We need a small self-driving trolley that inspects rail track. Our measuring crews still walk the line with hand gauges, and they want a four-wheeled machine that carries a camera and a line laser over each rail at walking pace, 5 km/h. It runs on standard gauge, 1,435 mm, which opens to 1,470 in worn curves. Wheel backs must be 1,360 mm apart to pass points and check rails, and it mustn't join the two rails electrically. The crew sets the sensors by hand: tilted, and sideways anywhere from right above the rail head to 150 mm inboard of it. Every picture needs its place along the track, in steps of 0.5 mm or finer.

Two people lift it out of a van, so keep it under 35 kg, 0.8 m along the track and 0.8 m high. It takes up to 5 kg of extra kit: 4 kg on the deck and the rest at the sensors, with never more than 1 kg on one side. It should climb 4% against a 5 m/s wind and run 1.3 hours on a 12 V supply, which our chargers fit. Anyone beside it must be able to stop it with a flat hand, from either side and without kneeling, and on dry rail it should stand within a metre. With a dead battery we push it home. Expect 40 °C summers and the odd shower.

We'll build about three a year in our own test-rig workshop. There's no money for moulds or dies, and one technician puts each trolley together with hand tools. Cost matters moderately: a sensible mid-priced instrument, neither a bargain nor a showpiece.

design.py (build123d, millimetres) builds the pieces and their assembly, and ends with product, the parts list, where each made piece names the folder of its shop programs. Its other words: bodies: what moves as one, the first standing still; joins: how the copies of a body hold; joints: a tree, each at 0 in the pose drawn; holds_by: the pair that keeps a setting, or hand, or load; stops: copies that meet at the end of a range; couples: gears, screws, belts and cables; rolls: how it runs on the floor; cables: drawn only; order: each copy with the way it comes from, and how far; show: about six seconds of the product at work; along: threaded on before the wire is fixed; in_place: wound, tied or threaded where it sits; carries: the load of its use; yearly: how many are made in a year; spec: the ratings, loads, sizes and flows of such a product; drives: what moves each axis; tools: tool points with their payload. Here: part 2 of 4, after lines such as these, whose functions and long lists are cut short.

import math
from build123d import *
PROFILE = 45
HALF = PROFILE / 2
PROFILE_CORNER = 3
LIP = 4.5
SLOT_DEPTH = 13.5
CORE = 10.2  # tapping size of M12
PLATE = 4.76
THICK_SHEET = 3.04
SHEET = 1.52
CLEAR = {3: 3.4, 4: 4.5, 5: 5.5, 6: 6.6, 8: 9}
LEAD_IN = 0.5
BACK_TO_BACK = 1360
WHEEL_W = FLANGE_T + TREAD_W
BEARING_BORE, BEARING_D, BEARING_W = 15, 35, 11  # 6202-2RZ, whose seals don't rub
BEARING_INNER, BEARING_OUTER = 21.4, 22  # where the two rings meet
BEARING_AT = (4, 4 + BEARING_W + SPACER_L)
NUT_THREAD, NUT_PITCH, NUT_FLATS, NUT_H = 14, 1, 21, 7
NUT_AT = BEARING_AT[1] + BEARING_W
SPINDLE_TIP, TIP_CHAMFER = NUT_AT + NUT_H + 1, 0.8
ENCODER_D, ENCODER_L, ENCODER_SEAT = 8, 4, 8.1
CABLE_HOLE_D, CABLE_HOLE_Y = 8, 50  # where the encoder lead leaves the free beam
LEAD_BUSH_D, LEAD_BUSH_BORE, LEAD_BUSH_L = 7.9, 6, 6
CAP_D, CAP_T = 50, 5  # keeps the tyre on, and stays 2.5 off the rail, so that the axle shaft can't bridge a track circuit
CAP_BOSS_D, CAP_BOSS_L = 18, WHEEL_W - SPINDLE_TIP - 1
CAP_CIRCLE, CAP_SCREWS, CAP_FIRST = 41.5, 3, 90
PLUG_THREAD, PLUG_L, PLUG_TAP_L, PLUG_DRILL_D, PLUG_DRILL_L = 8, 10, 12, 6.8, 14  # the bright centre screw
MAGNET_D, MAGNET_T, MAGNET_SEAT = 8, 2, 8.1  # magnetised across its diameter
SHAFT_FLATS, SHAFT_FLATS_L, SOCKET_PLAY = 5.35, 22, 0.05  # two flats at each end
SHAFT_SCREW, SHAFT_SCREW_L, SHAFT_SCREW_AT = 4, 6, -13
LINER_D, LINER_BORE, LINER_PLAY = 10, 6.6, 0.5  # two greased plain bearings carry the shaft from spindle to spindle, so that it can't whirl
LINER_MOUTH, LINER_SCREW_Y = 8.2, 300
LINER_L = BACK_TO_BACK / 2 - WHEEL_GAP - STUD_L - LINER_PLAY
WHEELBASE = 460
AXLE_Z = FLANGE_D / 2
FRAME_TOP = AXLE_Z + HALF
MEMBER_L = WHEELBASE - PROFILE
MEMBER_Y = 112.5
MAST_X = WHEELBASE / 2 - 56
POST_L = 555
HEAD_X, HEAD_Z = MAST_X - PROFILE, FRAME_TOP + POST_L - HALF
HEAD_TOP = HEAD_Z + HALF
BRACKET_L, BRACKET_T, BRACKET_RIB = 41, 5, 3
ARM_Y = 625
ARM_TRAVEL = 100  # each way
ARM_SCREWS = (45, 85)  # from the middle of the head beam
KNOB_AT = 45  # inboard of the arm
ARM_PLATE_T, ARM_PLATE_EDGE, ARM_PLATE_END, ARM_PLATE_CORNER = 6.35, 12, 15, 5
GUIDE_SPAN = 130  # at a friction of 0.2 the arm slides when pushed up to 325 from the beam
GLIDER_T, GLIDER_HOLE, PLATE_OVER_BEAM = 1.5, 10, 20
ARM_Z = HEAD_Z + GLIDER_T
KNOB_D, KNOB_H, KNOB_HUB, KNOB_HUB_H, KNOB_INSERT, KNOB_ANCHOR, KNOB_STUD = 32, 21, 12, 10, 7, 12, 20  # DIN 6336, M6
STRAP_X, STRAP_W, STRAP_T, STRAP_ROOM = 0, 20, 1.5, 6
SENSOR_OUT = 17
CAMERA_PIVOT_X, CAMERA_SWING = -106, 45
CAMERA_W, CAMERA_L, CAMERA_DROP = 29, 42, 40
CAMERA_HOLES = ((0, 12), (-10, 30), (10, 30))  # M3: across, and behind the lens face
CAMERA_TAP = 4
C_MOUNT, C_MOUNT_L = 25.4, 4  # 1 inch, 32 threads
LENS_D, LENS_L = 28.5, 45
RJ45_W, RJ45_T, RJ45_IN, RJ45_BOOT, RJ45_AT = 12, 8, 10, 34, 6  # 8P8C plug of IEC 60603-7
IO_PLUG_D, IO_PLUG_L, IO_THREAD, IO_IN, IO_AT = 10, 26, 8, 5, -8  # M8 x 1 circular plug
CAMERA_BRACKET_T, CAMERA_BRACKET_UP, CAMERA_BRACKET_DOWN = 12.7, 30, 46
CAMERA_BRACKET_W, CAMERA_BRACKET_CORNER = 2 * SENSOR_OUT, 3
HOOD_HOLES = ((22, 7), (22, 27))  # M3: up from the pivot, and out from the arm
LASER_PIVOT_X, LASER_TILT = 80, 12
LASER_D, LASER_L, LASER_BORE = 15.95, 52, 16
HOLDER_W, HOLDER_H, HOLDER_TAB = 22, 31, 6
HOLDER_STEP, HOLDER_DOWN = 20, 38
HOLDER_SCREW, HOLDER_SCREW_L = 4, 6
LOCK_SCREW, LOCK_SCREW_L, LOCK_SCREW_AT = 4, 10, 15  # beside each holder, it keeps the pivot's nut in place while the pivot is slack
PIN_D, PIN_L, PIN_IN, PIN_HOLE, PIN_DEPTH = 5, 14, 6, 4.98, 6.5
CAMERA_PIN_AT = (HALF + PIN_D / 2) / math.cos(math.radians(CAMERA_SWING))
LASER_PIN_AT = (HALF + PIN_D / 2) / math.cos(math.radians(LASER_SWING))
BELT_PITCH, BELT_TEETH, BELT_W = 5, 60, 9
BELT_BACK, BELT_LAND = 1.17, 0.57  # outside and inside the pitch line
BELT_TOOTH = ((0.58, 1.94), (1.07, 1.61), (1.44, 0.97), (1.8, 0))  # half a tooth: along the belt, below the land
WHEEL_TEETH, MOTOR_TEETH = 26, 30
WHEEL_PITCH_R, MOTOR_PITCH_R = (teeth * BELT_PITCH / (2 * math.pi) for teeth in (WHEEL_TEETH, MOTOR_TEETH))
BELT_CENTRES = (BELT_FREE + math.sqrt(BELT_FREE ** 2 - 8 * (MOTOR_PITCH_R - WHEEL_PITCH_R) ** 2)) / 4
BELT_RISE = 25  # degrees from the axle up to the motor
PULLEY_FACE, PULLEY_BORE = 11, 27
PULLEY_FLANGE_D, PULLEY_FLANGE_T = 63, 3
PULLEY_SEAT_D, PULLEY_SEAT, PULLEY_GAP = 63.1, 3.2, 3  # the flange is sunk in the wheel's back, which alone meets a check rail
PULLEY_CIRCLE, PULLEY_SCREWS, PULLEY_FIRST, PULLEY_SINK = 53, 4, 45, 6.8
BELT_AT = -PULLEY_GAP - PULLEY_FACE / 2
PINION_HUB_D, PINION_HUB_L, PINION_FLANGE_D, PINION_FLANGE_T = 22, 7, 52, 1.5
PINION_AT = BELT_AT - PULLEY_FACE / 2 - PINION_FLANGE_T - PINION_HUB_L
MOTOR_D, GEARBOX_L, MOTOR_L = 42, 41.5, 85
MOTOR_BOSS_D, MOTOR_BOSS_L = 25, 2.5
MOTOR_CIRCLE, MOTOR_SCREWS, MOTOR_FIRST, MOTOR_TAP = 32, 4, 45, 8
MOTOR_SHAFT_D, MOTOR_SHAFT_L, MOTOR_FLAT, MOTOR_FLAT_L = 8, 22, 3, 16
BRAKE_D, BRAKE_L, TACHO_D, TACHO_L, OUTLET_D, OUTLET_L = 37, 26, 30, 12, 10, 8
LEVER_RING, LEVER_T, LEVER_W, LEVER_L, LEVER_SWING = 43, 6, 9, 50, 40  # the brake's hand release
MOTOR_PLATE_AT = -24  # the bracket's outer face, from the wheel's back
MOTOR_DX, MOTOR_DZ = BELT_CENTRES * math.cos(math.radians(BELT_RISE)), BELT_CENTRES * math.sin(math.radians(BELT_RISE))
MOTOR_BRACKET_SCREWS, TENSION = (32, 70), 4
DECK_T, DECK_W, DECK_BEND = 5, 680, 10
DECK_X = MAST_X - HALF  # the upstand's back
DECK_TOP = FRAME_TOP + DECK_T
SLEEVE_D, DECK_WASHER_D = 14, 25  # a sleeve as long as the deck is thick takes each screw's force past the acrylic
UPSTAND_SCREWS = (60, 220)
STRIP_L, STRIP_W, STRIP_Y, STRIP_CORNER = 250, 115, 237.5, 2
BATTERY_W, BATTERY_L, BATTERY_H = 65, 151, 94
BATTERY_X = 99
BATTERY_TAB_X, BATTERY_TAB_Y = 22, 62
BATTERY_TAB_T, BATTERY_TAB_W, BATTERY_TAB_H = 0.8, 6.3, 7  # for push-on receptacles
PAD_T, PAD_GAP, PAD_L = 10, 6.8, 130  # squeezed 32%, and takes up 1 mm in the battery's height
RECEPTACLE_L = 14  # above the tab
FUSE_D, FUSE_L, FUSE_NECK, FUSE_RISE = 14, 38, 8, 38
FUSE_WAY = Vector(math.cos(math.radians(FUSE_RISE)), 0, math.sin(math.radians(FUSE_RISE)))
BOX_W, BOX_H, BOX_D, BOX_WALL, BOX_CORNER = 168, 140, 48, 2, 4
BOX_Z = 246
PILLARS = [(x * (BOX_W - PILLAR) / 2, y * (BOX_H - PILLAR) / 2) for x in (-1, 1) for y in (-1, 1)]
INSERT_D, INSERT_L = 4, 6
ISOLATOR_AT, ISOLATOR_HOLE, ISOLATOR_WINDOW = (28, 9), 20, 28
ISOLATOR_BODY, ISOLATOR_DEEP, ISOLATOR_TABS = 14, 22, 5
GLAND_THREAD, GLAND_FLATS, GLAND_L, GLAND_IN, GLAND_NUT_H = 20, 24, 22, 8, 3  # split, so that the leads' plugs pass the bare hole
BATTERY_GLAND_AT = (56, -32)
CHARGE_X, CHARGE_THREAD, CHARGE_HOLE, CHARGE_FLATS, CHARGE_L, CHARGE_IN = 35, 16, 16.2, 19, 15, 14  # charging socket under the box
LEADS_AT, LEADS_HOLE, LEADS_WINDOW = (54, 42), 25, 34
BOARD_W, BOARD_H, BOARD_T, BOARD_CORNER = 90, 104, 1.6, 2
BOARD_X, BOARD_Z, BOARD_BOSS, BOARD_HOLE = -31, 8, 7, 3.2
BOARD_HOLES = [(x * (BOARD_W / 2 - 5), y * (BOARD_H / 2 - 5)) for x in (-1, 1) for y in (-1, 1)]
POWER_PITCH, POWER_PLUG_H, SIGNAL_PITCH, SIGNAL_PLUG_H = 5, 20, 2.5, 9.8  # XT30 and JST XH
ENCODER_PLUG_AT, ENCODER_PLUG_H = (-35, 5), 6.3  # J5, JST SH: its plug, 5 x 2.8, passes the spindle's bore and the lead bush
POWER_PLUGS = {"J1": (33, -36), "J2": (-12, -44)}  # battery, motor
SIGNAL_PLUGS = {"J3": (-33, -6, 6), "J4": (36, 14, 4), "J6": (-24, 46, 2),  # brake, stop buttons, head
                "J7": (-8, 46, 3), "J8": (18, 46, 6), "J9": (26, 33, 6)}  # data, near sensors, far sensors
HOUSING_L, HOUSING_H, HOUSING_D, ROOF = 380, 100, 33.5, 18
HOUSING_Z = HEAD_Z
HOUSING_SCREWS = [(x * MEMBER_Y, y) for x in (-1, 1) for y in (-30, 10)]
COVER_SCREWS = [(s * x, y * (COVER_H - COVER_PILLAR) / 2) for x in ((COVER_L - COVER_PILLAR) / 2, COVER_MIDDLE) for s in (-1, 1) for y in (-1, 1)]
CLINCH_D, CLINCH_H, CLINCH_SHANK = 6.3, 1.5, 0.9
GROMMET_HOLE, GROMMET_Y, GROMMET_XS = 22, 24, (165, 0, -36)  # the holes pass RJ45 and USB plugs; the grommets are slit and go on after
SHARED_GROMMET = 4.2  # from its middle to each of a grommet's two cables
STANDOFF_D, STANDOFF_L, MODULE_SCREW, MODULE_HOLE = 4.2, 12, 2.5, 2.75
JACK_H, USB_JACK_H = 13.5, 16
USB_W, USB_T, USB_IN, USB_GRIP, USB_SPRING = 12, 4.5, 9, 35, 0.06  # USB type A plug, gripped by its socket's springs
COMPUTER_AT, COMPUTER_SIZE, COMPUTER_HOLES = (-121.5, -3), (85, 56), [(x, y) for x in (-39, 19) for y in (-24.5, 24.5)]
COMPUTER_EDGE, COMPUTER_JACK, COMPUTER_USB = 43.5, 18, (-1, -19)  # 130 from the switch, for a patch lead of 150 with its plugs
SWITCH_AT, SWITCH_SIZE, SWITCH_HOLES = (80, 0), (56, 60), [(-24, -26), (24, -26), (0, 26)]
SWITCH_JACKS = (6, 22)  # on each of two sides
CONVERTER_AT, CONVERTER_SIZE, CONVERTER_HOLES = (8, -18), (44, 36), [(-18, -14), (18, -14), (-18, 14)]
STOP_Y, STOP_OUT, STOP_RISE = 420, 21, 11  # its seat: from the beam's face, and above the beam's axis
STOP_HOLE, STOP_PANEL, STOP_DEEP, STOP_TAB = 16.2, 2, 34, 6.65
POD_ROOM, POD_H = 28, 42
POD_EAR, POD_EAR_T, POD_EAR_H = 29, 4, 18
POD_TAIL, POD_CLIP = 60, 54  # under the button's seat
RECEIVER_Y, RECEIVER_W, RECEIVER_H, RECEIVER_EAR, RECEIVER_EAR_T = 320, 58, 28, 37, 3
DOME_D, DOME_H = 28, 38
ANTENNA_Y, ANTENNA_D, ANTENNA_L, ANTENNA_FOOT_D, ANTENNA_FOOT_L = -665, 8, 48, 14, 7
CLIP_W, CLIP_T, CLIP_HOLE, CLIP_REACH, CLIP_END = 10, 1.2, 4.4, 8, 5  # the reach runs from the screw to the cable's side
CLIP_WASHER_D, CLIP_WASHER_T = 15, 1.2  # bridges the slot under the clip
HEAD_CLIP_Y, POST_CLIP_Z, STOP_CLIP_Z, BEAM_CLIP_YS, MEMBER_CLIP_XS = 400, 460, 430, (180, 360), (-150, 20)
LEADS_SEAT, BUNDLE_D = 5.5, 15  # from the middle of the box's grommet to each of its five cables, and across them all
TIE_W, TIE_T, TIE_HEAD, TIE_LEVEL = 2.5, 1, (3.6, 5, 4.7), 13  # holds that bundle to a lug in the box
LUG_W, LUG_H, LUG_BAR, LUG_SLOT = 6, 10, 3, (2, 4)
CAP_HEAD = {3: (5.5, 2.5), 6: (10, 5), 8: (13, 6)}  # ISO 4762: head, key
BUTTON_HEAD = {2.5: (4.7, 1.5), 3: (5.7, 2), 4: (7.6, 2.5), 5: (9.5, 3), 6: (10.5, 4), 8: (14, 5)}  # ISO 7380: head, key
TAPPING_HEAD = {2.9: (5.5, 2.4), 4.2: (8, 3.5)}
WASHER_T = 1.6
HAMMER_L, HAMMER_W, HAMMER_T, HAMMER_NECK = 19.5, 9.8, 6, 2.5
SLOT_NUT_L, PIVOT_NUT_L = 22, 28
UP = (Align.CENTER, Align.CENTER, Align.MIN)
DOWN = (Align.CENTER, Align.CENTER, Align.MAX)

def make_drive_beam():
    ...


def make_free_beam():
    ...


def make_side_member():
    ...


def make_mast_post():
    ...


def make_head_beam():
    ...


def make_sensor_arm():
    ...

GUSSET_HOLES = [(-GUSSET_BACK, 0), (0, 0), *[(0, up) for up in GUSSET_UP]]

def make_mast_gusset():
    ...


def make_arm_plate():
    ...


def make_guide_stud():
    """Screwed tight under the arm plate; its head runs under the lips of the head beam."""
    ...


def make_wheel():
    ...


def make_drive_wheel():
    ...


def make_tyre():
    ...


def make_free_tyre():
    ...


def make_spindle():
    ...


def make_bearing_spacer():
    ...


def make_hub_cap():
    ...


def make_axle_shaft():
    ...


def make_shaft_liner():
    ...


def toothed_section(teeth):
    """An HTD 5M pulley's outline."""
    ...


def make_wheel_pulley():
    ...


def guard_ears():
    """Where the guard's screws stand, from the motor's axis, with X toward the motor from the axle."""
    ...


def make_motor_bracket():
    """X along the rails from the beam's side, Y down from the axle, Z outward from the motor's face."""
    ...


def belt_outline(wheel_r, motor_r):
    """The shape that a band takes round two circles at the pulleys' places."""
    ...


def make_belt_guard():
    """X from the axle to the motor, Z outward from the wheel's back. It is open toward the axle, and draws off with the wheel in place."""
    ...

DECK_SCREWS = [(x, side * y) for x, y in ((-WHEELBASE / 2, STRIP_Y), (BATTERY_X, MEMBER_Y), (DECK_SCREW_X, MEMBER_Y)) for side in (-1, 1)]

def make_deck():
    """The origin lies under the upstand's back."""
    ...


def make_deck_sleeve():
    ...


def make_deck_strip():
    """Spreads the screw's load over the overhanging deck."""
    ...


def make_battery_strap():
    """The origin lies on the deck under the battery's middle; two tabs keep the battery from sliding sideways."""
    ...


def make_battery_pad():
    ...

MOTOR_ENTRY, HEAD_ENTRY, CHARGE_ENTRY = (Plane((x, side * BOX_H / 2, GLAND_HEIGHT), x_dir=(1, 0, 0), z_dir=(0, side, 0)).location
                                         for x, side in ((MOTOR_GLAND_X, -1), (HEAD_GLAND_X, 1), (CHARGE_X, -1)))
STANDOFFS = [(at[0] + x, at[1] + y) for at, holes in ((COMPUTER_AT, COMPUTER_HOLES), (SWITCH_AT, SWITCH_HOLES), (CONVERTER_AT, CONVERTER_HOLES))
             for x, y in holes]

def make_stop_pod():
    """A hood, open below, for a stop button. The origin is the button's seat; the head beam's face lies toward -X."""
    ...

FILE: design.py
# ======== Bought: fasteners

def ring(outside, bore, height):
    with BuildPart() as part:
        Cylinder(outside / 2, height, align=UP)
        Hole(bore / 2)
    return part.part


def shank(d, length):
    with BuildPart() as part:
        Cylinder(d / 2, length, align=DOWN)
        chamfer(part.edges().sort_by(Axis.Z)[0], min(0.12 * d, 0.6))
    return part.part


def hexagon(flats, low, high):
    with BuildPart() as part:
        with BuildSketch(Plane.XY.offset(low)):
            RegularPolygon(flats / 2, 6, major_radius=False)
        extrude(amount=high - low)
    return part.part


def make_cap_screw(d, length):
    head, key = CAP_HEAD[d]
    with BuildPart() as screw:
        Cylinder(head / 2, d, align=UP)
        chamfer(screw.edges().sort_by(Axis.Z)[-1], d / 12)
        add(shank(d, length))
        add(hexagon(key, 0.45 * d, d), mode=Mode.SUBTRACT)
    return screw.part


def make_button_screw(d, length):
    (head, key), high = BUTTON_HEAD[d], 0.55 * d
    with BuildPart() as screw:
        with BuildSketch(Plane.XZ):
            with BuildLine():
                Polyline((0.62 * key, high), (0, high), (0, 0), (head / 2, 0), (head / 2, 0.15 * high))
                RadiusArc((head / 2, 0.15 * high), (0.62 * key, high), -0.55 * head)
            make_face()
        revolve(axis=Axis.Z)
        add(shank(d, length))
        add(hexagon(key, 0.4 * high, high), mode=Mode.SUBTRACT)
    return screw.part


def make_sunk_screw(d, length):
    with BuildPart() as screw:
        Cone(d / 2, 1.12 * d, 0.62 * d, align=DOWN)
        add(shank(d, length))
        add(hexagon(BUTTON_HEAD[d][1], -0.44 * d, 0), mode=Mode.SUBTRACT)
    return screw.part


def make_set_screw(d, length):
    with BuildPart() as screw:
        add(shank(d, length))
        add(hexagon(d / 2, -d / 2, 0), mode=Mode.SUBTRACT)
    return screw.part


def make_tapping_screw(d, length):
    head, high = TAPPING_HEAD[d]
    with BuildPart() as screw:
        with BuildSketch(Plane.XZ):
            Polygon((0, -length), (0.1 * d, -length), (d / 2, 0.8 * d - length), (d / 2, 0), (head / 2, 0), (head / 2, 0.6 * high), (0.33 * head, high),
                    (0, high), align=None)
        revolve(axis=Axis.Z)
        with Locations((0, 0, high)), PolarLocations(0, 2, 0, 180):
            Box(0.5 * head, 0.12 * head, high / 2, align=DOWN, mode=Mode.SUBTRACT)
    return screw.part


def make_thin_nut(d, flats, height):
    with BuildPart() as nut:
        Cylinder(0.58 * flats, height, align=UP)
        chamfer(nut.edges().filter_by(GeomType.CIRCLE), min(0.07 * flats, 0.4 * height))
        add(hexagon(flats, 0, height), mode=Mode.INTERSECT)
        Hole(d / 2)
    return nut.part


def make_insert():
    with BuildPart() as insert:
        Cylinder(INSERT_D / 2, INSERT_L, align=DOWN)
        Hole(3 / 2)
    return insert.part


def make_dowel():
    with BuildPart() as dowel:
        Cylinder(PIN_D / 2, PIN_L, align=UP)
        chamfer(dowel.edges().filter_by(GeomType.CIRCLE), LEAD_IN)
    return dowel.part


def make_hammer_nut(d):
    """Its shoulders bear under the lips at Z = 0; two round corners let it make a quarter turn in the slot."""
    with BuildPart() as nut:
        for length, height in ((HAMMER_L, -HAMMER_T), (HAMMER_W, HAMMER_NECK)):
            with BuildSketch() as plan:
                Rectangle(HAMMER_W, length)
                fillet([v for v in plan.vertices() if v.X * v.Y > 0], 0.45 * HAMMER_W)
            extrude(amount=height)
        with BuildSketch(Plane.YZ) as end:
            with Locations((0, -HAMMER_T)):
                Rectangle(HAMMER_L, HAMMER_T + HAMMER_NECK, align=(Align.CENTER, Align.MIN))
            chamfer(end.vertices().group_by(Axis.Y)[0], HAMMER_NECK)
        extrude(amount=HAMMER_W, both=True, mode=Mode.INTERSECT)
        Hole(d / 2)
    return nut.part


def slot_nut_bar(d, length):
    """A T-slot nut, 15 wide; it can't turn in its slot."""
    with BuildPart() as nut:
        with BuildSketch(Plane.YZ.offset(-8)):
            Polygon((-7.5, 0), (-7.5, -5), (-5, -7.5), (5, -7.5), (7.5, -5), (7.5, 0), (4.85, 0), (4.85, 1.8), (-4.85, 1.8), (-4.85, 0), align=None)
        extrude(amount=length)
        Hole(d / 2)
    return nut.part


def make_slide_nut(d):
    """A sprung ball keeps it where it is put."""
    with BuildPart() as nut:
        add(slot_nut_bar(d, SLOT_NUT_L))
        with Locations((11.4, 0, -7)):
            Sphere(2)
    return nut.part


def make_pivot_nut():
    with BuildPart() as nut:
        add(slot_nut_bar(6, PIVOT_NUT_L))
        with Locations((LOCK_SCREW_AT, 0)):
            Hole(LOCK_SCREW / 2)
    return nut.part


def make_clinch_nut():
    with BuildPart() as nut:
        Cylinder(CLINCH_D / 2, CLINCH_H, align=UP)
        Cylinder(STANDOFF_D / 2, CLINCH_SHANK, align=DOWN)
        Hole(3 / 2)
    return nut.part


def make_angle_bracket():
    with BuildPart() as bracket:
        with BuildSketch(Plane.XZ):
            Polygon((0, 0), (BRACKET_L, 0), (BRACKET_L, BRACKET_T), (BRACKET_T, BRACKET_L), (0, BRACKET_L), align=None)
        extrude(amount=BRACKET_L / 2, both=True)
        with Locations((BRACKET_T, 0, BRACKET_T)):
            Box(BRACKET_L, BRACKET_L - 2 * BRACKET_RIB, BRACKET_L, align=(Align.MIN, Align.CENTER, Align.MIN), mode=Mode.SUBTRACT)
        with Locations((HALF, 0, BRACKET_T), Plane.YZ.offset(BRACKET_T).shift_origin((BRACKET_T, 0, HALF))):
            Hole(CLEAR[8] / 2, BRACKET_T)
    return bracket.part


def make_star_knob():
    with BuildPart() as knob:
        with BuildSketch(Plane.XY.offset(KNOB_HUB_H)) as star:
            Circle(KNOB_D / 2)
            with PolarLocations(0.56 * KNOB_D, 7):
                Circle(0.15 * KNOB_D, mode=Mode.SUBTRACT)
            fillet(star.vertices(), 0.06 * KNOB_D)
        extrude(amount=KNOB_H - KNOB_HUB_H)
        with Locations((0, 0, KNOB_H - 0.9 * KNOB_D)):
            Sphere(0.9 * KNOB_D, mode=Mode.INTERSECT)
        Cylinder(KNOB_HUB / 2, KNOB_HUB_H, align=UP)
        Cylinder(KNOB_INSERT / 2, KNOB_ANCHOR, align=UP, mode=Mode.SUBTRACT)
    return knob.part


def make_knob_stud():
    with BuildPart() as stud:
        Cylinder(KNOB_INSERT / 2, KNOB_ANCHOR, align=UP)
        add(shank(6, KNOB_STUD))
    return stud.part


# ======== Bought: drive

def make_bearing_outer():
    with BuildPart() as outer:
        Cylinder(BEARING_D / 2, BEARING_W, align=UP)
        chamfer(outer.edges().filter_by(GeomType.CIRCLE), 0.3)
        Hole(BEARING_OUTER / 2)
    return outer.part


def make_bearing_inner():
    with BuildPart() as inner:
        add(ring(BEARING_INNER, BEARING_BORE, BEARING_W))
        chamfer(inner.edges().filter_by(GeomType.CIRCLE).group_by(SortBy.RADIUS)[0], 0.6)
    return inner.part


def disc(d, height):
    with BuildPart() as part:
        Cylinder(d / 2, height, align=UP)
        chamfer(part.edges().filter_by(GeomType.CIRCLE), 0.2)
    return part.part


def make_gearbox():
    with BuildPart() as box:
        Cylinder(MOTOR_D / 2, GEARBOX_L, align=DOWN)
        chamfer(box.edges().filter_by(GeomType.CIRCLE), 0.4)
        Cylinder(MOTOR_BOSS_D / 2, MOTOR_BOSS_L, align=UP)
        with PolarLocations(MOTOR_CIRCLE / 2, MOTOR_SCREWS, MOTOR_FIRST):
            Hole(4 / 2, MOTOR_TAP)
        Cylinder(MOTOR_SHAFT_D / 2 + 0.1, 2 * MOTOR_TAP, mode=Mode.SUBTRACT)
    return box.part


def make_motor_can():
    with BuildPart() as can:
        with Locations((0, 0, -GEARBOX_L)):
            Cylinder(MOTOR_D / 2 - 0.1, MOTOR_L, align=DOWN)
        fillet(can.edges().sort_by(Axis.Z)[0], 1.2)
    return can.part


def make_motor_brake():
    with BuildPart() as brake:
        with Locations((0, 0, -GEARBOX_L - MOTOR_L)):
            Cylinder(BRAKE_D / 2, BRAKE_L, align=DOWN)
        chamfer(brake.edges().sort_by(Axis.Z)[0], 0.5)
    return brake.part


def make_brake_lever():
    """Its cam ring lifts the brake's plate, and stays over centre."""
    with BuildPart() as lever:
        with BuildSketch(Plane.XY.offset(-GEARBOX_L - MOTOR_L - BRAKE_L / 2)):
            Circle(LEVER_RING / 2)
            with PolarLocations(LEVER_L / 2, 1, BELT_RISE - 90):
                SlotOverall(LEVER_L, LEVER_W)
            Circle(BRAKE_D / 2 + 0.1, mode=Mode.SUBTRACT)
        extrude(amount=LEVER_T / 2, both=True)
    return lever.part


def make_motor_encoder():
    with BuildPart() as encoder:
        with Locations((0, 0, -GEARBOX_L - MOTOR_L - BRAKE_L)):
            Cylinder(TACHO_D / 2, TACHO_L, align=DOWN)
            fillet(encoder.edges().sort_by(Axis.Z)[0], 2)
            Cylinder(OUTLET_D / 2, TACHO_L + OUTLET_L, align=DOWN)  # outlet of its cables
    return encoder.part


def make_motor_shaft():
    with BuildPart() as shaft:
        with Locations((0, 0, -MOTOR_TAP)):
            Cylinder(MOTOR_SHAFT_D / 2, MOTOR_SHAFT_L + MOTOR_TAP, align=UP)
        chamfer(shaft.edges().sort_by(Axis.Z)[-1], 0.4)
        with Locations((MOTOR_FLAT, 0, MOTOR_SHAFT_L)):
            Box(MOTOR_SHAFT_D, MOTOR_SHAFT_D, MOTOR_FLAT_L, align=(Align.MIN, Align.CENTER, Align.MAX), mode=Mode.SUBTRACT)
    return shaft.part


def make_motor_pulley():
    teeth_at = PINION_HUB_L + PINION_FLANGE_T
    with BuildPart() as pulley:
        Cylinder(PINION_HUB_D / 2, PINION_HUB_L, align=UP)
        with Locations((0, 0, PINION_HUB_L), (0, 0, teeth_at + PULLEY_FACE)):
            Cylinder(PINION_FLANGE_D / 2, PINION_FLANGE_T, align=UP)
        extrude(Plane.XY.offset(teeth_at) * toothed_section(MOTOR_TEETH), amount=PULLEY_FACE)
        Hole(MOTOR_SHAFT_D / 2 + 0.01)
        with Locations(Plane.YZ.shift_origin((0, 0, PINION_HUB_L / 2 + 0.5))):
            Cylinder(4 / 2, PINION_HUB_D / 2, align=UP, mode=Mode.SUBTRACT)
    return pulley.part


def on_belt(s, h):
    """The point s along the belt's pitch line and h outside it, clockwise from the top of the wheel pulley."""
    lean = math.asin((WHEEL_PITCH_R - MOTOR_PITCH_R) / BELT_CENTRES)
    run, wrap = BELT_CENTRES * math.cos(lean), MOTOR_PITCH_R * (math.pi - 2 * lean)
    if s < run:
        return (WHEEL_PITCH_R + h) * math.sin(lean) + s * math.cos(lean), (WHEEL_PITCH_R + h) * math.cos(lean) - s * math.sin(lean)
    if s < run + wrap:
        turn = math.pi / 2 - lean - (s - run) / MOTOR_PITCH_R
        return BELT_CENTRES + (MOTOR_PITCH_R + h) * math.cos(turn), (MOTOR_PITCH_R + h) * math.sin(turn)
    if s < 2 * run + wrap:
        x, y = on_belt(2 * run + wrap - s, h)
        return x, -y
    turn = lean - math.pi / 2 - (s - 2 * run - wrap) / WHEEL_PITCH_R
    return (WHEEL_PITCH_R + h) * math.cos(turn), (WHEEL_PITCH_R + h) * math.sin(turn)


def make_belt():
    lean = math.asin((WHEEL_PITCH_R - MOTOR_PITCH_R) / BELT_CENTRES)
    first = (BELT_CENTRES * math.cos(lean) + MOTOR_PITCH_R * (math.pi / 2 - lean)) % BELT_PITCH  # a tooth lies on the line of centres
    tooth = [*[(-u, depth) for u, depth in BELT_TOOTH[::-1]], *BELT_TOOTH]
    inside = [on_belt((first + k * BELT_PITCH + u) % (BELT_TEETH * BELT_PITCH), -BELT_LAND - depth) for k in range(BELT_TEETH) for u, depth in tooth]
    with BuildPart() as belt:
        with BuildSketch():
            add(belt_outline(WHEEL_PITCH_R + BELT_BACK, MOTOR_PITCH_R + BELT_BACK))
            Polygon(*inside[::-1], align=None, mode=Mode.SUBTRACT)
        extrude(amount=BELT_W / 2, both=True)
    return belt.part


# ======== Bought: electrics

def make_battery():
    with BuildPart() as battery:
        with BuildSketch():
            RectangleRounded(BATTERY_W, BATTERY_L, 3)
        extrude(amount=BATTERY_H)
        fillet(battery.edges().group_by(Axis.Z)[-1], 1.5)
        with BuildSketch(Plane.XY.offset(BATTERY_H - 14)):  # the lid's seam
            RectangleRounded(BATTERY_W, BATTERY_L, 3)
            RectangleRounded(BATTERY_W - 1, BATTERY_L - 1, 2.5, mode=Mode.SUBTRACT)
        extrude(amount=0.8, mode=Mode.SUBTRACT)
        with Locations((0, BATTERY_TAB_Y, BATTERY_H)), GridLocations(2 * BATTERY_TAB_X, 0, 2, 1):
            Box(BATTERY_TAB_T, BATTERY_TAB_W, BATTERY_TAB_H, align=UP)
    return battery.part


def make_fuse_holder():
    """Its receptacle is pushed onto the battery's tab, whose top is the origin."""
    with BuildPart() as holder:
        Box(BATTERY_TAB_T + 3, BATTERY_TAB_W + 3, 2 * BATTERY_TAB_H - 2)
        with BuildSketch(Plane.XZ), Locations(Rot(0, 0, FUSE_RISE)):
            Polygon((0, 0), (0, 2.5), (FUSE_NECK, 2.5), (FUSE_NECK + 6, FUSE_D / 2), (FUSE_NECK + FUSE_L - 6, FUSE_D / 2), (FUSE_NECK + FUSE_L, 2.5),
                    (FUSE_NECK + FUSE_L, 0), align=None)
        revolve(axis=Axis((0, 0, 0), FUSE_WAY))
        Box(BATTERY_TAB_T, BATTERY_TAB_W, BATTERY_TAB_H, align=DOWN, mode=Mode.SUBTRACT)
    return holder.part


def make_receptacle():
    """Pushed onto the battery's other tab, whose top is the origin."""
    with BuildPart() as receptacle:
        Box(BATTERY_TAB_T + 3, BATTERY_TAB_W + 3, 2 * BATTERY_TAB_H - 2)
        Cylinder(2.8, RECEPTACLE_L, align=UP)
        Box(BATTERY_TAB_T, BATTERY_TAB_W, BATTERY_TAB_H, align=DOWN, mode=Mode.SUBTRACT)
    return receptacle.part


def make_gland(bores):
    with BuildPart() as gland:
        Cylinder(GLAND_FLATS / 2 - 1, GLAND_L, align=UP)
        chamfer(gland.edges().sort_by(Axis.Z)[-1], 3)
        Cylinder(GLAND_THREAD / 2, GLAND_IN, align=DOWN)
        add(hexagon(GLAND_FLATS, 0, 4))
        for x, y, d in bores:
            with Locations((x, y)):
                Hole(d / 2)
    return gland.part


def make_charge_socket():
    """With its cap on."""
    with BuildPart() as socket:
        Cylinder(CHARGE_FLATS / 2 - 0.5, CHARGE_L, align=UP)
        fillet(socket.edges().sort_by(Axis.Z)[-1], 2)
        add(hexagon(CHARGE_FLATS, 0, 3))
        Cylinder(CHARGE_THREAD / 2, GLAND_IN, align=DOWN)
        with GridLocations(POWER_PITCH, 0, 2, 1):
            Cylinder(1.4, CHARGE_IN, align=DOWN)
    return socket.part


def make_grommet(hole, bores, panel):
    with BuildPart() as grommet:
        with Locations((0, 0, 1), (0, 0, -panel - 1)):
            Cylinder(hole / 2 + 2.5, 2)
        fillet(grommet.edges().filter_by(GeomType.CIRCLE), 0.8)
        Cylinder(hole / 2, panel, align=DOWN)
        for x, y, d in bores:
            with Locations((x, y)):
                Hole(d / 2)
    return grommet.part


def clip_eye(d):
    """Where a clip holds its cable, across and above its screw's seat."""
    return CLIP_REACH + d / 2, CLIP_T + d / 2


def make_clip(d):
    """The screw stands at the origin; the cable runs along X beside it."""
    with BuildPart() as clip:
        with BuildSketch(Plane.YZ):
            with Locations((-CLIP_END, 0)):
                Rectangle(clip_eye(d)[0] + CLIP_END, 2 * CLIP_T, align=(Align.MIN, Align.MIN))
            with Locations(clip_eye(d)):
                Circle(d / 2 + CLIP_T)
                Circle(d / 2, mode=Mode.SUBTRACT)
        extrude(amount=CLIP_W / 2, both=True)
        Hole(CLIP_HOLE / 2)
    return clip.part


def make_cable_tie():
    """Drawn round the bundle, whose axis is Z, and through the lug beside it."""
    with BuildPart() as tie:
        with BuildSketch():
            for grown, mode in ((TIE_T, Mode.ADD), (0, Mode.SUBTRACT)):
                r, end, half = BUNDLE_D / 2 + grown, BUNDLE_D / 2 + LUG_BAR + grown, LUG_W / 2 + grown
                Circle(r, mode=mode)
                Polygon((0, -r), (end, -half), (end, half), (0, r), align=None, mode=mode)
        extrude(amount=TIE_W / 2, both=True)
        with Locations((-BUNDLE_D / 2, 0)):
            Box(*TIE_HEAD, align=(Align.MAX, Align.CENTER, Align.CENTER))
    return tie.part


def make_cable_strap():
    """Wound round the far arm and the spare cable on its inner side."""
    with BuildPart() as strap:
        with BuildSketch(Plane.YZ), Locations((-STRAP_ROOM / 2, 0)):
            RectangleRounded(PROFILE + STRAP_ROOM + 2 * STRAP_T, PROFILE + 2 * STRAP_T, PROFILE_CORNER + STRAP_T)
            RectangleRounded(PROFILE + STRAP_ROOM, PROFILE, PROFILE_CORNER, mode=Mode.SUBTRACT)
        extrude(amount=STRAP_W / 2, both=True)
    return strap.part


def make_isolator_body():
    radius = ISOLATOR_HOLE / 2 - 0.15
    with BuildPart() as body:
        Cylinder(11.5, 2, align=UP)
        fillet(body.edges().sort_by(Axis.Z)[-1], 1)
        Cylinder(radius, ISOLATOR_BODY, align=DOWN)
        with BuildSketch(Plane.XZ):  # sprung wings that grip behind the panel
            Polygon((radius - 1, -0.8), (radius + 0.15, -0.8), (radius + 0.15, -BOX_WALL), (radius + 0.8, -2.9), (radius - 0.2, -13), (radius - 1, -13),
                    align=None)
            mirror(about=Plane.YZ)
        extrude(amount=2, both=True)
        Sphere(8.5, mode=Mode.SUBTRACT)
        with GridLocations(0, ISOLATOR_TABS, 1, 3), Locations((0, 0, -ISOLATOR_DEEP)):
            Box(4.8, 0.8, ISOLATOR_DEEP - ISOLATOR_BODY, align=UP)
    return body.part


def make_isolator_rocker():
    with BuildPart() as rocker:
        Sphere(8.3)
        with BuildSketch(Plane.YZ):
            Polygon((-9, -4), (9, -4), (9, 5), (0, 1.8), (-9, 1.8), align=None)
        extrude(amount=9, both=True, mode=Mode.INTERSECT)
    return rocker.part


def make_stop_body():
    with BuildPart() as body:
        Cylinder(10, 5, align=UP)
        fillet(body.edges().sort_by(Axis.Z)[-1], 1.2)
        Cylinder(8, 9.5, align=DOWN)
        with Locations((0, 0, 5)):
            Hole(6.7, 4.8)
    return body.part


def make_stop_head():
    with BuildPart() as head:
        with Locations((0, 0, 13)):
            Cylinder(15, 14, align=UP)
        fillet(head.edges().sort_by(Axis.Z)[-1], 7)
        fillet(head.edges().sort_by(Axis.Z)[0], 1.5)
        with Locations((0, 0, 4.2)):
            Cylinder(6.55, 10, align=UP)
    return head.part


def make_stop_nut():
    with BuildPart() as nut:
        with BuildSketch(Plane.XY.offset(-STOP_PANEL)):
            Circle(10)
            with PolarLocations(10, 12):
                Circle(1, mode=Mode.SUBTRACT)
            Circle(8, mode=Mode.SUBTRACT)
        extrude(amount=-4)
    return nut.part


def make_stop_contacts():
    with BuildPart() as contacts:
        with Locations((0, 0, -9.5)):
            Box(20, 20, 6, align=DOWN)
            fillet(contacts.edges().filter_by(Axis.Z), 2)
            with GridLocations(8.8, 0, 2, 1):
                Box(8.5, 17.8, 18.5, align=DOWN)
            with GridLocations(8.8, 2 * STOP_TAB, 2, 2):
                Box(2.8, 0.5, STOP_DEEP - 9.5, align=DOWN)
    return contacts.part


def make_connector(poles, pitch, height):
    """A shrouded header with its keyed plug pushed home."""
    length = pitch * (poles - 1) + 4.9
    with BuildPart() as connector:
        Box(length, 5.8, 0.7 * height, align=UP)
        Box(length - 1.6, 4.1, height, align=UP)
        with Locations((0, -2.5)):
            Box(length - 4, 1.6, height - 1, align=UP)  # key and latch
    return connector.part


def make_power_connector():
    """An XT30 pair, pushed home; two bevelled corners key it."""
    with BuildPart() as connector:
        with BuildSketch() as plan:
            Rectangle(2 * POWER_PITCH + 0.2, 5.2)
            chamfer(plan.vertices().group_by(Axis.X)[-1], 1.5)
        extrude(amount=POWER_PLUG_H)
    return connector.part


def make_encoder_connector():
    with BuildPart() as connector:
        Box(6, 2.9, 4.25, align=UP)
        Box(5, 2.8, ENCODER_PLUG_H, align=UP)
    return connector.part


def jack_room():
    """What an RJ45 jack leaves free for its plug, which comes down Z."""
    with BuildPart() as room:
        Box(RJ45_T + 0.1, RJ45_W + 0.1, RJ45_IN, align=DOWN)
        with Locations((RJ45_T / 2, 0, -3)):
            Box(1.6, 4.4, RJ45_IN - 3, align=DOWN)  # catch for the plug's latch
    return room.part


def jack_at(x, y, height):
    """The mouth of a jack at a board's edge."""
    return Plane((x, y, BOARD_T + height / 2), x_dir=(0, 0, 1), z_dir=(x, 0, 0)).location


COMPUTER_PORT = jack_at(COMPUTER_EDGE, COMPUTER_JACK, JACK_H)
USB_PORTS = [jack_at(COMPUTER_EDGE, y, USB_JACK_H) for y in COMPUTER_USB]
SWITCH_PORTS = [jack_at(s * SWITCH_SIZE[0] / 2, y, JACK_H) for s in (-1, 1) for y in SWITCH_JACKS]


def module(size, holes, parts, ports=()):
    """A bought circuit board with its larger parts (x, y, length, width, height) and its RJ45 ports."""
    with BuildPart() as board:
        with BuildSketch():
            RectangleRounded(*size, 3)
            with Locations(*holes):
                Circle(MODULE_HOLE / 2, mode=Mode.SUBTRACT)
        extrude(amount=BOARD_T)
        for x, y, *sizes in parts:
            with Locations((x, y, BOARD_T)):
                Box(*sizes, align=UP)
        for port in ports:
            add(port * jack_room(), mode=Mode.SUBTRACT)
    return board.part


def make_computer():
    with BuildPart() as computer:
        add(module(COMPUTER_SIZE, COMPUTER_HOLES, [(COMPUTER_EDGE - 10.5, COMPUTER_JACK, 21, 16, JACK_H),
                                                   *[(COMPUTER_EDGE - 8.5, y, 17, 14, USB_JACK_H) for y in COMPUTER_USB],
                                                   (-12, 2, 24, 24, 7), (-10, 24.5, 48, 5, 8.5), (-31, -25, 8, 6, 3.2), (-33, -6, 6, 6, 6)], [COMPUTER_PORT]))
        with Locations(*USB_PORTS):
            Box(USB_T - USB_SPRING, USB_W, USB_IN, align=DOWN, mode=Mode.SUBTRACT)
    return computer.part


def make_network_switch():
    jacks = [(s * (SWITCH_SIZE[0] / 2 - 10), sum(SWITCH_JACKS) / 2, 20, 32, JACK_H) for s in (-1, 1)]
    return module(SWITCH_SIZE, SWITCH_HOLES, [*jacks, (4, -14, 14, 14, 2), (-22, -14, 9, 9, 10)], SWITCH_PORTS)


def make_converter():
    return module(CONVERTER_SIZE, CONVERTER_HOLES, [(-17, 4, 8, 11, 11), (17, 4, 8, 11, 11), (6, 14, 11, 8, 7), (-4, -6, 13, 13, 8), (8, -10, 8, 8, 10)])


def make_usb_plug():
    with BuildPart() as plug:
        Box(USB_T, USB_W, USB_IN, align=DOWN)
        with BuildSketch():
            RectangleRounded(USB_T + 3.5, USB_W + 4, 2)
        extrude(amount=USB_GRIP - 10)
        Cylinder(3, USB_GRIP, align=UP)
    return plug.part


def make_camera():
    """The lens face lies on Z = 0, the mounting face toward -X."""
    with BuildPart() as camera:
        with BuildSketch():
            RectangleRounded(CAMERA_W, CAMERA_W, 1.5)
        extrude(amount=CAMERA_L)
        Cylinder(C_MOUNT / 2, C_MOUNT_L + 1, align=UP, mode=Mode.SUBTRACT)
        with Locations(Plane.YZ.offset(-CAMERA_W / 2)), Locations(*CAMERA_HOLES):
            Cylinder(3 / 2, CAMERA_TAP, align=UP, mode=Mode.SUBTRACT)
        with Locations((RJ45_AT, 0, CAMERA_L)):
            add(jack_room(), mode=Mode.SUBTRACT)
        with Locations((IO_AT, 0, CAMERA_L)):
            Hole(IO_THREAD / 2, IO_IN + 1)
    return camera.part


def make_lens():
    with BuildPart() as lens:
        Cylinder(C_MOUNT / 2, C_MOUNT_L, align=UP)
        Cylinder(LENS_D / 2 - 0.6, LENS_L, align=DOWN)
        with Locations((0, 0, -5), (0, 0, -19), (0, 0, 10 - LENS_L)):
            Cylinder(LENS_D / 2, 10, align=DOWN)  # iris, focus and front rings
        with Locations((0, 0, -LENS_L)):
            Cone(LENS_D / 2 - 2, 8, 4, align=UP, mode=Mode.SUBTRACT)
    return lens.part


def make_network_plug():
    with BuildPart() as plug:
        Box(RJ45_T, RJ45_W, RJ45_IN, align=DOWN)
        with BuildSketch():
            RectangleRounded(RJ45_T + 5, RJ45_W + 3, 2)
        extrude(amount=RJ45_BOOT / 2)
        with Locations((0, 0, RJ45_BOOT / 2)):
            Cone(6, 3.5, RJ45_BOOT / 2, align=UP)
        with BuildSketch(Plane.XZ):
            Polygon((RJ45_T / 2, -3), (RJ45_T / 2, -8), (RJ45_T / 2 + 0.6, -3), align=None)  # latch
        extrude(amount=2, both=True)
    return plug.part


def make_io_plug():
    with BuildPart() as plug:
        Cylinder(IO_THREAD / 2, IO_IN, align=DOWN)
        Cylinder(IO_PLUG_D / 2, IO_PLUG_L, align=UP)
        chamfer(plug.edges().sort_by(Axis.Z)[-1], 2.5)
    return plug.part


def make_laser():
    """Its lead leaves at Z = 0, the line toward -Z."""
    with BuildPart() as laser:
        Cylinder(LASER_D / 2, LASER_L, align=DOWN)
        chamfer(laser.edges().filter_by(GeomType.CIRCLE), LEAD_IN)
        with Locations((0, 0, 10 - LASER_L)):
            Torus(LASER_D / 2, 0.4, mode=Mode.SUBTRACT)
        with Locations((0, 0, -LASER_L)):
            Cylinder(4, 2, align=UP, mode=Mode.SUBTRACT)
    return laser.part


def make_receiver():
    with BuildPart() as receiver:
        Box(RECEIVER_W, RECEIVER_W, RECEIVER_H, align=UP)
        fillet(receiver.edges().filter_by(Axis.Z), 6)
        fillet(receiver.edges().group_by(Axis.Z)[-1], 3)
        with BuildSketch():
            SlotCenterToCenter(2 * RECEIVER_EAR, 16, rotation=90)
            with GridLocations(0, 2 * RECEIVER_EAR, 1, 2):
                Circle(CLEAR[5] / 2, mode=Mode.SUBTRACT)
        extrude(amount=RECEIVER_EAR_T)
    return receiver.part


def make_receiver_dome():
    with BuildPart() as dome:
        Cylinder(DOME_D / 2, DOME_H, align=UP)
        fillet(dome.edges().sort_by(Axis.Z)[-1], 9)
    return dome.part


def make_antenna():
    with BuildPart() as antenna:
        Cylinder(ANTENNA_D / 2, ANTENNA_L, align=UP)
        fillet(antenna.edges().sort_by(Axis.Z)[-1], 3)
        add(hexagon(ANTENNA_FOOT_D, 0, ANTENNA_FOOT_L))
        add(shank(6, 10))
    return antenna.part


# ======== Places

X, Y, Z = Vector(1, 0, 0), Vector(0, 1, 0), Vector(0, 0, 1)
SIDES = (-1, 1)  # near, far
FLIP = Rot(180, 0, 0)


def place(origin, z, x):
    return Plane(origin, x_dir=x, z_dir=z).location


def point(frame, *xyz):
    return (frame * Pos(*xyz)).position


def around(frame, d, count, start):
    return [frame * Rot(0, 0, start + 360 * k / count) * Pos(d / 2, 0) for k in range(count)]


def raised(frames, height):
    return [frame * Pos(0, 0, height) for frame in frames]


def nuts(seats):
    """A seat lies on a profile's face, its Z outward and its X along the slot."""
    return raised(seats, -LIP)


def upright(seat):
    return abs(seat.x_axis.direction.Z) > 0.5


BELT_LINE = Vector(MOTOR_DX, 0, MOTOR_DZ)
HUBS = [place((x * WHEELBASE / 2, s * BACK_TO_BACK / 2, AXLE_Z), s * Y, BELT_LINE if x > 0 else X) for x, s in ((1, 1), (1, -1), (-1, -1), (-1, 1))]
BEARINGS = [hub * Pos(0, 0, z) for hub in HUBS for z in BEARING_AT]
CAPS = raised(HUBS, WHEEL_W)
CAP_SCREW_PLACES = [p for cap in raised(CAPS, CAP_T) for p in around(cap, CAP_CIRCLE, CAP_SCREWS, CAP_FIRST)]
SHAFT_SCREW_PLACE = CAPS[1] * place((0, SHAFT_FLATS / 2 + SHAFT_SCREW_L, SHAFT_SCREW_AT), Y, X)
LINER_SCREW_PLACES = [place((WHEELBASE / 2 + LINER_D / 2 + SHAFT_SCREW_L, s * LINER_SCREW_Y, AXLE_Z), X, Y) for s in SIDES]
PULLEY_SCREW_PLACES = [p * FLIP for p in around(HUBS[0] * Pos(0, 0, PULLEY_SEAT - PULLEY_FLANGE_T), PULLEY_CIRCLE, PULLEY_SCREWS, PULLEY_FIRST)]
MOTOR = HUBS[0] * Pos(BELT_CENTRES, 0, MOTOR_PLATE_AT - THICK_SHEET)
MOTOR_SCREW_PLACES = around(MOTOR * Pos(0, 0, THICK_SHEET), MOTOR_CIRCLE, MOTOR_SCREWS, MOTOR_FIRST)
PINION = HUBS[0] * Pos(BELT_CENTRES, 0, PINION_AT)
PINION_SCREW = PINION * place((MOTOR_FLAT + 8, 0, PINION_HUB_L / 2 + 0.5), X, Y)
GUARD_SCREW_PLACES = [MOTOR * Pos(*ear) * FLIP for ear in guard_ears()]
MOTOR_SEATS = [place((WHEELBASE / 2 + HALF, BACK_TO_BACK / 2 + MOTOR_PLATE_AT - at, AXLE_Z), X, Y) for at in MOTOR_BRACKET_SCREWS]

# Each angle bracket: its corner, the ways of its two legs, and the slots that they lie on.
CORNERS = [*[(Vector(x * MEMBER_L / 2, s * (MEMBER_Y + HALF), AXLE_Z), -x * X, s * Y, X, Y) for x in (-1, 1) for s in SIDES],
           *[(Vector(DECK_X, s * (MEMBER_Y + HALF), HEAD_Z), X, s * Y, Z, Y) for s in SIDES],
           *[(Vector(DECK_X, s * MEMBER_Y, HEAD_Z - HALF), -X, -Z, Y, Z) for s in SIDES]]
BRACKETS = [place(corner, b, a) for corner, a, b, _, _ in CORNERS]
BRACKET_SEATS = [seat for corner, a, b, slot_a, slot_b in CORNERS for seat in (place(corner + HALF * a, b, slot_a), place(corner + HALF * b, a, slot_b))]
GUSSET_SEATS = [place((MAST_X + x, s * (MEMBER_Y - HALF), AXLE_Z + up), -s * Y, Z if up else X) for s in SIDES for x, up in GUSSET_HOLES]
DECK_SEATS = [place((x, y, FRAME_TOP), Z, Y if abs(y) == STRIP_Y else X) for x, y in DECK_SCREWS]
DECK_SEATS += [place((DECK_X, s * MEMBER_Y, FRAME_TOP + z), -X, Z) for s in SIDES for z in UPSTAND_SCREWS]

STRAP_SEATS, DECK_NUT_SEATS, UPSTAND_SEATS = DECK_SEATS[2:4], DECK_SEATS[:2] + DECK_SEATS[4:6], DECK_SEATS[6:]
# Hammer nuts go in level slots; the upright slots of the posts take nuts with a ball.
POST_SEATS = [seat for seat in GUSSET_SEATS + BRACKET_SEATS if upright(seat)]
GUSSET_NUT_SEATS, BRACKET_NUT_SEATS = ([seat for seat in seats if not upright(seat)] for seats in (GUSSET_SEATS, BRACKET_SEATS))
DECK_SCREW_PLACES = raised(DECK_SEATS[:4], DECK_T + SHEET) + raised(DECK_SEATS[4:], DECK_T + WASHER_T)
BATTERY = Pos(BATTERY_X, 0, DECK_TOP)
BATTERY_PLUS, BATTERY_MINUS = (point(BATTERY, x * BATTERY_TAB_X, BATTERY_TAB_Y, BATTERY_H + BATTERY_TAB_H) for x in (-1, 1))

BOX = place((DECK_X, 0, BOX_Z), X, Y)
LID = BOX * Pos(0, 0, BOX_D)
BOARD = BOX * Pos(BOARD_X, 0, BOARD_Z)
GLANDS = BATTERY_GLAND, MOTOR_GLAND, HEAD_GLAND = BOX * Pos(*BATTERY_GLAND_AT) * FLIP, BOX * MOTOR_ENTRY, BOX * HEAD_ENTRY
GLAND_NUTS = [gland * FLIP * Pos(0, 0, BOX_WALL) for gland in GLANDS]
ISOLATOR = BOX * Pos(*ISOLATOR_AT) * FLIP
CHARGE = BOX * CHARGE_ENTRY
BOX_GROMMET = BOX * Pos(*LEADS_AT) * FLIP
BOX_FEET = [BOX * Pos(x, y, -DECK_T) * FLIP for x, y in PILLARS]
INSERTS = [LID * Pos(*p) for p in PILLARS]
BOARD_SCREW_PLACES = [BOARD * Pos(*p, BOARD_T) for p in BOARD_HOLES]
PLUGS_AT = {name: plug[:2] for name, plug in (POWER_PLUGS | SIGNAL_PLUGS | {"J5": ENCODER_PLUG_AT}).items()}
PLUGS = {name: BOARD * Pos(*at, BOARD_T) for name, at in PLUGS_AT.items()}

HOUSING = place((MAST_X + HALF, 0, HOUSING_Z), X, Y)
HOUSING_SEATS = [HOUSING * Pos(*p) * Rot(0, 0, -90) for p in HOUSING_SCREWS]
CLINCH_PLACES = [HOUSING * Pos(*p) * FLIP for p in COVER_SCREWS]
COVER_SCREW_PLACES = [HOUSING * Pos(*p, HOUSING_D) for p in COVER_SCREWS]
STANDOFF_PLACES = [HOUSING * Pos(*p) for p in STANDOFFS]
COMPUTER, SWITCH, CONVERTER = (HOUSING * Pos(*at, STANDOFF_L) for at in (COMPUTER_AT, SWITCH_AT, CONVERTER_AT))
GROMMETS = [HOUSING * Pos(x, GROMMET_Y) * FLIP for x in GROMMET_XS]
HEAD_PLUGS = [SWITCH * SWITCH_PORTS[1], SWITCH * SWITCH_PORTS[3], SWITCH * SWITCH_PORTS[0], COMPUTER * COMPUTER_PORT]  # near, far, patch lead
USB_PLUGS = [COMPUTER * port for port in USB_PORTS]  # receiver, drive board

PODS = [Pos(HEAD_X + HALF + STOP_OUT, s * STOP_Y, HEAD_Z + STOP_RISE) for s in SIDES]
STOPS = [pod * Rot(0, 0, 90) for pod in PODS]
POD_SEATS = [place((HEAD_X + HALF, s * STOP_Y + ear * POD_EAR, HEAD_Z), X, Y) for s in SIDES for ear in SIDES]
POD_CLIPS = [pod * place((-POD_ROOM / 2, -clip_eye(4)[0], -POD_CLIP), X, -Z) for pod in PODS]

GUIDES = [place((HEAD_X, s * y, HEAD_TOP + GLIDER_T), Z, Y) for s in SIDES for y in (ARM_Y, ARM_Y - GUIDE_SPAN)]
KNOB_SEATS = [place((HEAD_X, s * (ARM_Y - KNOB_AT), HEAD_TOP), Z, -s * Y) for s in SIDES]
KNOBS = raised(KNOB_SEATS, GLIDER_T + ARM_PLATE_T + WASHER_T)
ARM_SEATS = [place((HEAD_X - x, s * ARM_Y, ARM_Z + HALF), Z, X) for s in SIDES for x in ARM_SCREWS]
END_STOP_R = CAP_HEAD[8][0] / 2
STOP_SEATS = [place((HEAD_X, s * y, HEAD_TOP), Z, Y) for y in (ARM_Y - ARM_TRAVEL - GUIDE_SPAN - ARM_PLATE_EDGE - END_STOP_R,
                                                               ARM_Y + ARM_TRAVEL + ARM_PLATE_EDGE + END_STOP_R) for s in SIDES]
CAMERA_SEATS, LASER_SEATS = ([place((x, s * (ARM_Y + HALF), ARM_Z), s * Y, -s * X) for s in SIDES] for x in (CAMERA_PIVOT_X, LASER_PIVOT_X))
HOLDERS = [seat * Rot(0, 0, s * LASER_TILT) for seat, s in zip(LASER_SEATS, SIDES)]
LASERS = [holder * place((0, -HOLDER_STEP, SENSOR_OUT), Y, X) for holder in HOLDERS]
LASER_SCREWS = [holder * Pos(0, -(HOLDER_STEP + HOLDER_DOWN) / 2, SENSOR_OUT + LASER_D / 2 + HOLDER_SCREW_L) for holder in HOLDERS]
PIVOT_SEATS = [place(seat.position, seat.z_axis.direction, -X) for seat in CAMERA_SEATS + LASER_SEATS]
LOCK_SCREWS = [seat * Pos(LOCK_SCREW_AT, 0, LOCK_SCREW_L - SLOT_DEPTH) for seat in PIVOT_SEATS]
PIVOT_WASHERS = raised(CAMERA_SEATS, CAMERA_BRACKET_W) + raised(LASER_SEATS, HOLDER_TAB)
PINS = [frame * Pos(0, -at, PIN_IN) * FLIP for frames, at in ((CAMERA_SEATS, CAMERA_PIN_AT), (HOLDERS, LASER_PIN_AT)) for frame in frames]
CAMERAS = [Pos(CAMERA_PIVOT_X + (CAMERA_BRACKET_T + CAMERA_W) / 2, s * (ARM_Y + HALF + SENSOR_OUT), ARM_Z - CAMERA_DROP) for s in SIDES]
CAMERA_SCREW_PLACES = [camera * place((-CAMERA_W / 2 - CAMERA_BRACKET_T, *hole), -X, Y) for camera in CAMERAS for hole in CAMERA_HOLES]
HOOD_SCREW_PLACES = [place((CAMERA_PIVOT_X - CAMERA_BRACKET_T / 2 - BOX_WALL, s * (ARM_Y + HALF + out), ARM_Z + up), -X, Y) for s in SIDES for up, out in HOOD_HOLES]
NETWORK_PLUGS, IO_PLUGS = ([camera * Pos(x, 0, CAMERA_L) for camera in CAMERAS] for x in (RJ45_AT, IO_AT))
RECEIVER = Pos(HEAD_X, RECEIVER_Y, HEAD_TOP)
RECEIVER_SEATS = [place((HEAD_X, RECEIVER_Y + s * RECEIVER_EAR, HEAD_TOP), Z, Y) for s in SIDES]
ANTENNA = place((HEAD_X, ANTENNA_Y, HEAD_Z - HALF), -Z, Y)

# Cable clips, by the diameter that they grip. The two on top of the head beam lie across the slot.
SEATS_BY_CLIP = {3: [*[place((x, MEMBER_Y - HALF, AXLE_Z), -Y, -X) for x in MEMBER_CLIP_XS], place((HEAD_X, -HEAD_CLIP_Y, HEAD_Z - HALF), -Z, Y)],
                 4: [*[place((HEAD_X, y - SHARED_GROMMET - clip_eye(4)[0], HEAD_TOP), Z, Y) for y in GROMMET_XS[:2]],
                     place((MAST_X + HALF, -MEMBER_Y, POST_CLIP_Z), X, Z), *[place((MAST_X + HALF, s * MEMBER_Y, STOP_CLIP_Z), X, s * Z) for s in SIDES]],
                 5: [place((HEAD_X - HALF, s * HEAD_CLIP_Y, HEAD_Z), -X, -Y) for s in SIDES],
                 6: [place((WHEELBASE / 2, y, FRAME_TOP), Z, Y) for y in BEAM_CLIP_YS]}
CLIP_SEATS = [seat for seats in SEATS_BY_CLIP.values() for seat in seats]
CLIPS = {d: raised(seats, CLIP_WASHER_T) for d, seats in SEATS_BY_CLIP.items()}
CLIPS[4] = [*[clip * Rot(0, 0, -90) for clip in CLIPS[4][:2]], *CLIPS[4][2:], *POD_CLIPS]

if __name__ == "__main__":
    post, member, arm, gusset, arm_plate, guide = make_mast_post(), make_side_member(), make_sensor_arm(), make_mast_gusset(), make_arm_plate(), make_guide_stud()
    wheel, tyre, spindle, spacer, cap, strip = make_wheel(), make_tyre(), make_spindle(), make_bearing_spacer(), make_hub_cap(), make_deck_strip()
    nut4, nut5, nut6, nut8, bracket = make_hammer_nut(4), make_hammer_nut(5), make_hammer_nut(6), make_hammer_nut(8), make_angle_bracket()
    screw8, screw6, screw5, screw4 = make_cap_screw(8, 16), make_button_screw(6, 16), make_button_screw(5, 12), make_button_screw(4, 12)
    inner, outer, washer, penny = make_bearing_inner(), make_bearing_outer(), ring(12, 6.4, WASHER_T), ring(CLIP_WASHER_D, 4.3, CLIP_WASHER_T)
    cap_screw, slide_nut, post_nut, sleeve, pod = make_button_screw(3, 12), make_slide_nut(6), make_slide_nut(8), make_deck_sleeve(), make_stop_pod()
    signal = {poles: make_connector(poles, SIGNAL_PITCH, SIGNAL_PLUG_H) for poles in (2, 3, 4, 6)}
    assembly = Compound(children=[
        place((-WHEELBASE / 2, 0, AXLE_Z), Y, X) * make_free_beam(),  # Free beam-1
        place((WHEELBASE / 2, 0, AXLE_Z), Y, X) * make_drive_beam(),  # Drive beam-1
        *[place((0, s * MEMBER_Y, AXLE_Z), X, Y) * member for s in SIDES],  # Side member
        *[Pos(MAST_X, s * MEMBER_Y, FRAME_TOP + POST_L / 2) * post for s in SIDES],  # Mast post
        place((HEAD_X, 0, HEAD_Z), Y, X) * make_head_beam(),  # Head beam-1
        *[place((MAST_X, s * (MEMBER_Y - HALF - PLATE / 2) + PLATE / 2, AXLE_Z), -Y, X) * gusset for s in SIDES],  # Mast gusset
        *[p * nut8 for p in nuts(GUSSET_NUT_SEATS)],  # Gusset nut
        *[p * post_nut for p in nuts(POST_SEATS)],  # Post nut
        *[p * screw8 for p in raised(GUSSET_SEATS, PLATE)],  # Gusset screw
        *[p * bracket for p in BRACKETS],  # Angle bracket
        *[p * nut8 for p in nuts(BRACKET_NUT_SEATS)],  # Bracket nut
        *[p * screw8 for p in raised(BRACKET_SEATS, BRACKET_T)],  # Bracket screw

        *[p * spindle for p in HUBS],  # Spindle
        HUBS[0] * make_drive_wheel(),  # Drive wheel-1
        *[p * wheel for p in HUBS[1:]],  # Wheel
        *[p * tyre for p in HUBS[:2]],  # Tyre
        *[p * make_free_tyre() for p in HUBS[2:]],  # Free tyre
        *[p * inner for p in BEARINGS],  # Bearing inner ring
        *[p * outer for p in BEARINGS],  # Bearing outer ring
        *[p * spacer for p in raised(HUBS, BEARING_AT[0] + BEARING_W)],  # Bearing spacer
        *[p * make_thin_nut(NUT_THREAD, NUT_FLATS, NUT_H) for p in raised(HUBS, NUT_AT)],  # Spindle nut
        *[p * cap for p in CAPS],  # Hub cap
        *[p * cap_screw for p in CAP_SCREW_PLACES],  # Hub cap screw
        *[p * make_button_screw(PLUG_THREAD, PLUG_L) for p in raised(CAPS, CAP_T)],  # Hub centre screw
        HUBS[0] * Pos(0, 0, -BACK_TO_BACK / 2) * make_axle_shaft(),  # Axle shaft-1
        SHAFT_SCREW_PLACE * make_set_screw(SHAFT_SCREW, SHAFT_SCREW_L),  # Shaft set screw-1
        *[place((WHEELBASE / 2, s * (LINER_L + LINER_PLAY) / 2, AXLE_Z), Y, X) * make_shaft_liner() for s in SIDES],  # Shaft liner
        *[p * make_set_screw(SHAFT_SCREW, SHAFT_SCREW_L) for p in LINER_SCREW_PLACES],  # Liner set screw
        HUBS[3] * Pos(0, 0, SPINDLE_TIP - ENCODER_L) * disc(ENCODER_D, ENCODER_L),  # Wheel encoder-1
        place((CORE / 2 - WHEELBASE / 2, CABLE_HOLE_Y, AXLE_Z), X, Y) * ring(LEAD_BUSH_D, LEAD_BUSH_BORE, LEAD_BUSH_L),  # Lead bush-1
        CAPS[3] * Pos(0, 0, -CAP_BOSS_L) * disc(MAGNET_D, MAGNET_T),  # Encoder magnet-1

        HUBS[0] * make_wheel_pulley(),  # Wheel pulley-1
        *[p * make_sunk_screw(3, 12) for p in PULLEY_SCREW_PLACES],  # Pulley screw
        place((WHEELBASE / 2 + HALF, MOTOR.position.Y, AXLE_Z), Y, X) * make_motor_bracket(),  # Motor bracket-1
        *[p * nut8 for p in nuts(MOTOR_SEATS)],  # Motor bracket nut
        *[p * ring(16, 8.4, WASHER_T) for p in raised(MOTOR_SEATS, THICK_SHEET)],  # Motor bracket washer
        *[p * screw8 for p in raised(MOTOR_SEATS, THICK_SHEET + WASHER_T)],  # Motor bracket screw
        MOTOR * make_gearbox(),  # Gearbox-1
        MOTOR * make_motor_can(),  # Motor-1
        MOTOR * make_motor_brake(),  # Motor brake-1
        MOTOR * make_brake_lever(),  # Brake lever-1
        MOTOR * make_motor_encoder(),  # Motor encoder-1
        MOTOR * make_motor_shaft(),  # Motor shaft-1
        *[p * make_button_screw(4, 10) for p in MOTOR_SCREW_PLACES],  # Motor screw
        PINION * make_motor_pulley(),  # Motor pulley-1
        PINION_SCREW * make_set_screw(4, 8),  # Pulley set screw-1
        HUBS[0] * Pos(0, 0, BELT_AT) * make_belt(),  # Belt-1
        HUBS[0] * make_belt_guard(),  # Belt guard-1
        *[p * make_tapping_screw(2.9, 13) for p in GUARD_SCREW_PLACES],  # Guard screw

        Pos(DECK_X, 0, FRAME_TOP) * make_deck(),  # Deck-1
        *[Pos(-WHEELBASE / 2, s * STRIP_Y, DECK_TOP) * strip for s in SIDES],  # Deck strip
        *[p * nut6 for p in nuts(DECK_NUT_SEATS)],  # Deck nut
        *[p * slide_nut for p in nuts(STRAP_SEATS)],  # Battery nut
        *[p * slide_nut for p in nuts(UPSTAND_SEATS)],  # Upstand nut
        *[p * sleeve for p in DECK_SEATS],  # Deck sleeve
        *[p * ring(DECK_WASHER_D, 6.4, WASHER_T) for p in raised(DECK_SEATS[4:], DECK_T)],  # Deck washer
        *[p * screw6 for p in DECK_SCREW_PLACES],  # Deck screw
        BATTERY * make_battery(),  # Battery-1
        BATTERY * make_battery_strap(),  # Battery strap-1
        BATTERY * Pos(0, 0, BATTERY_H + PAD_GAP) * make_battery_pad(),  # Battery pad-1
        Pos(BATTERY_PLUS) * make_fuse_holder(),  # Fuse holder-1
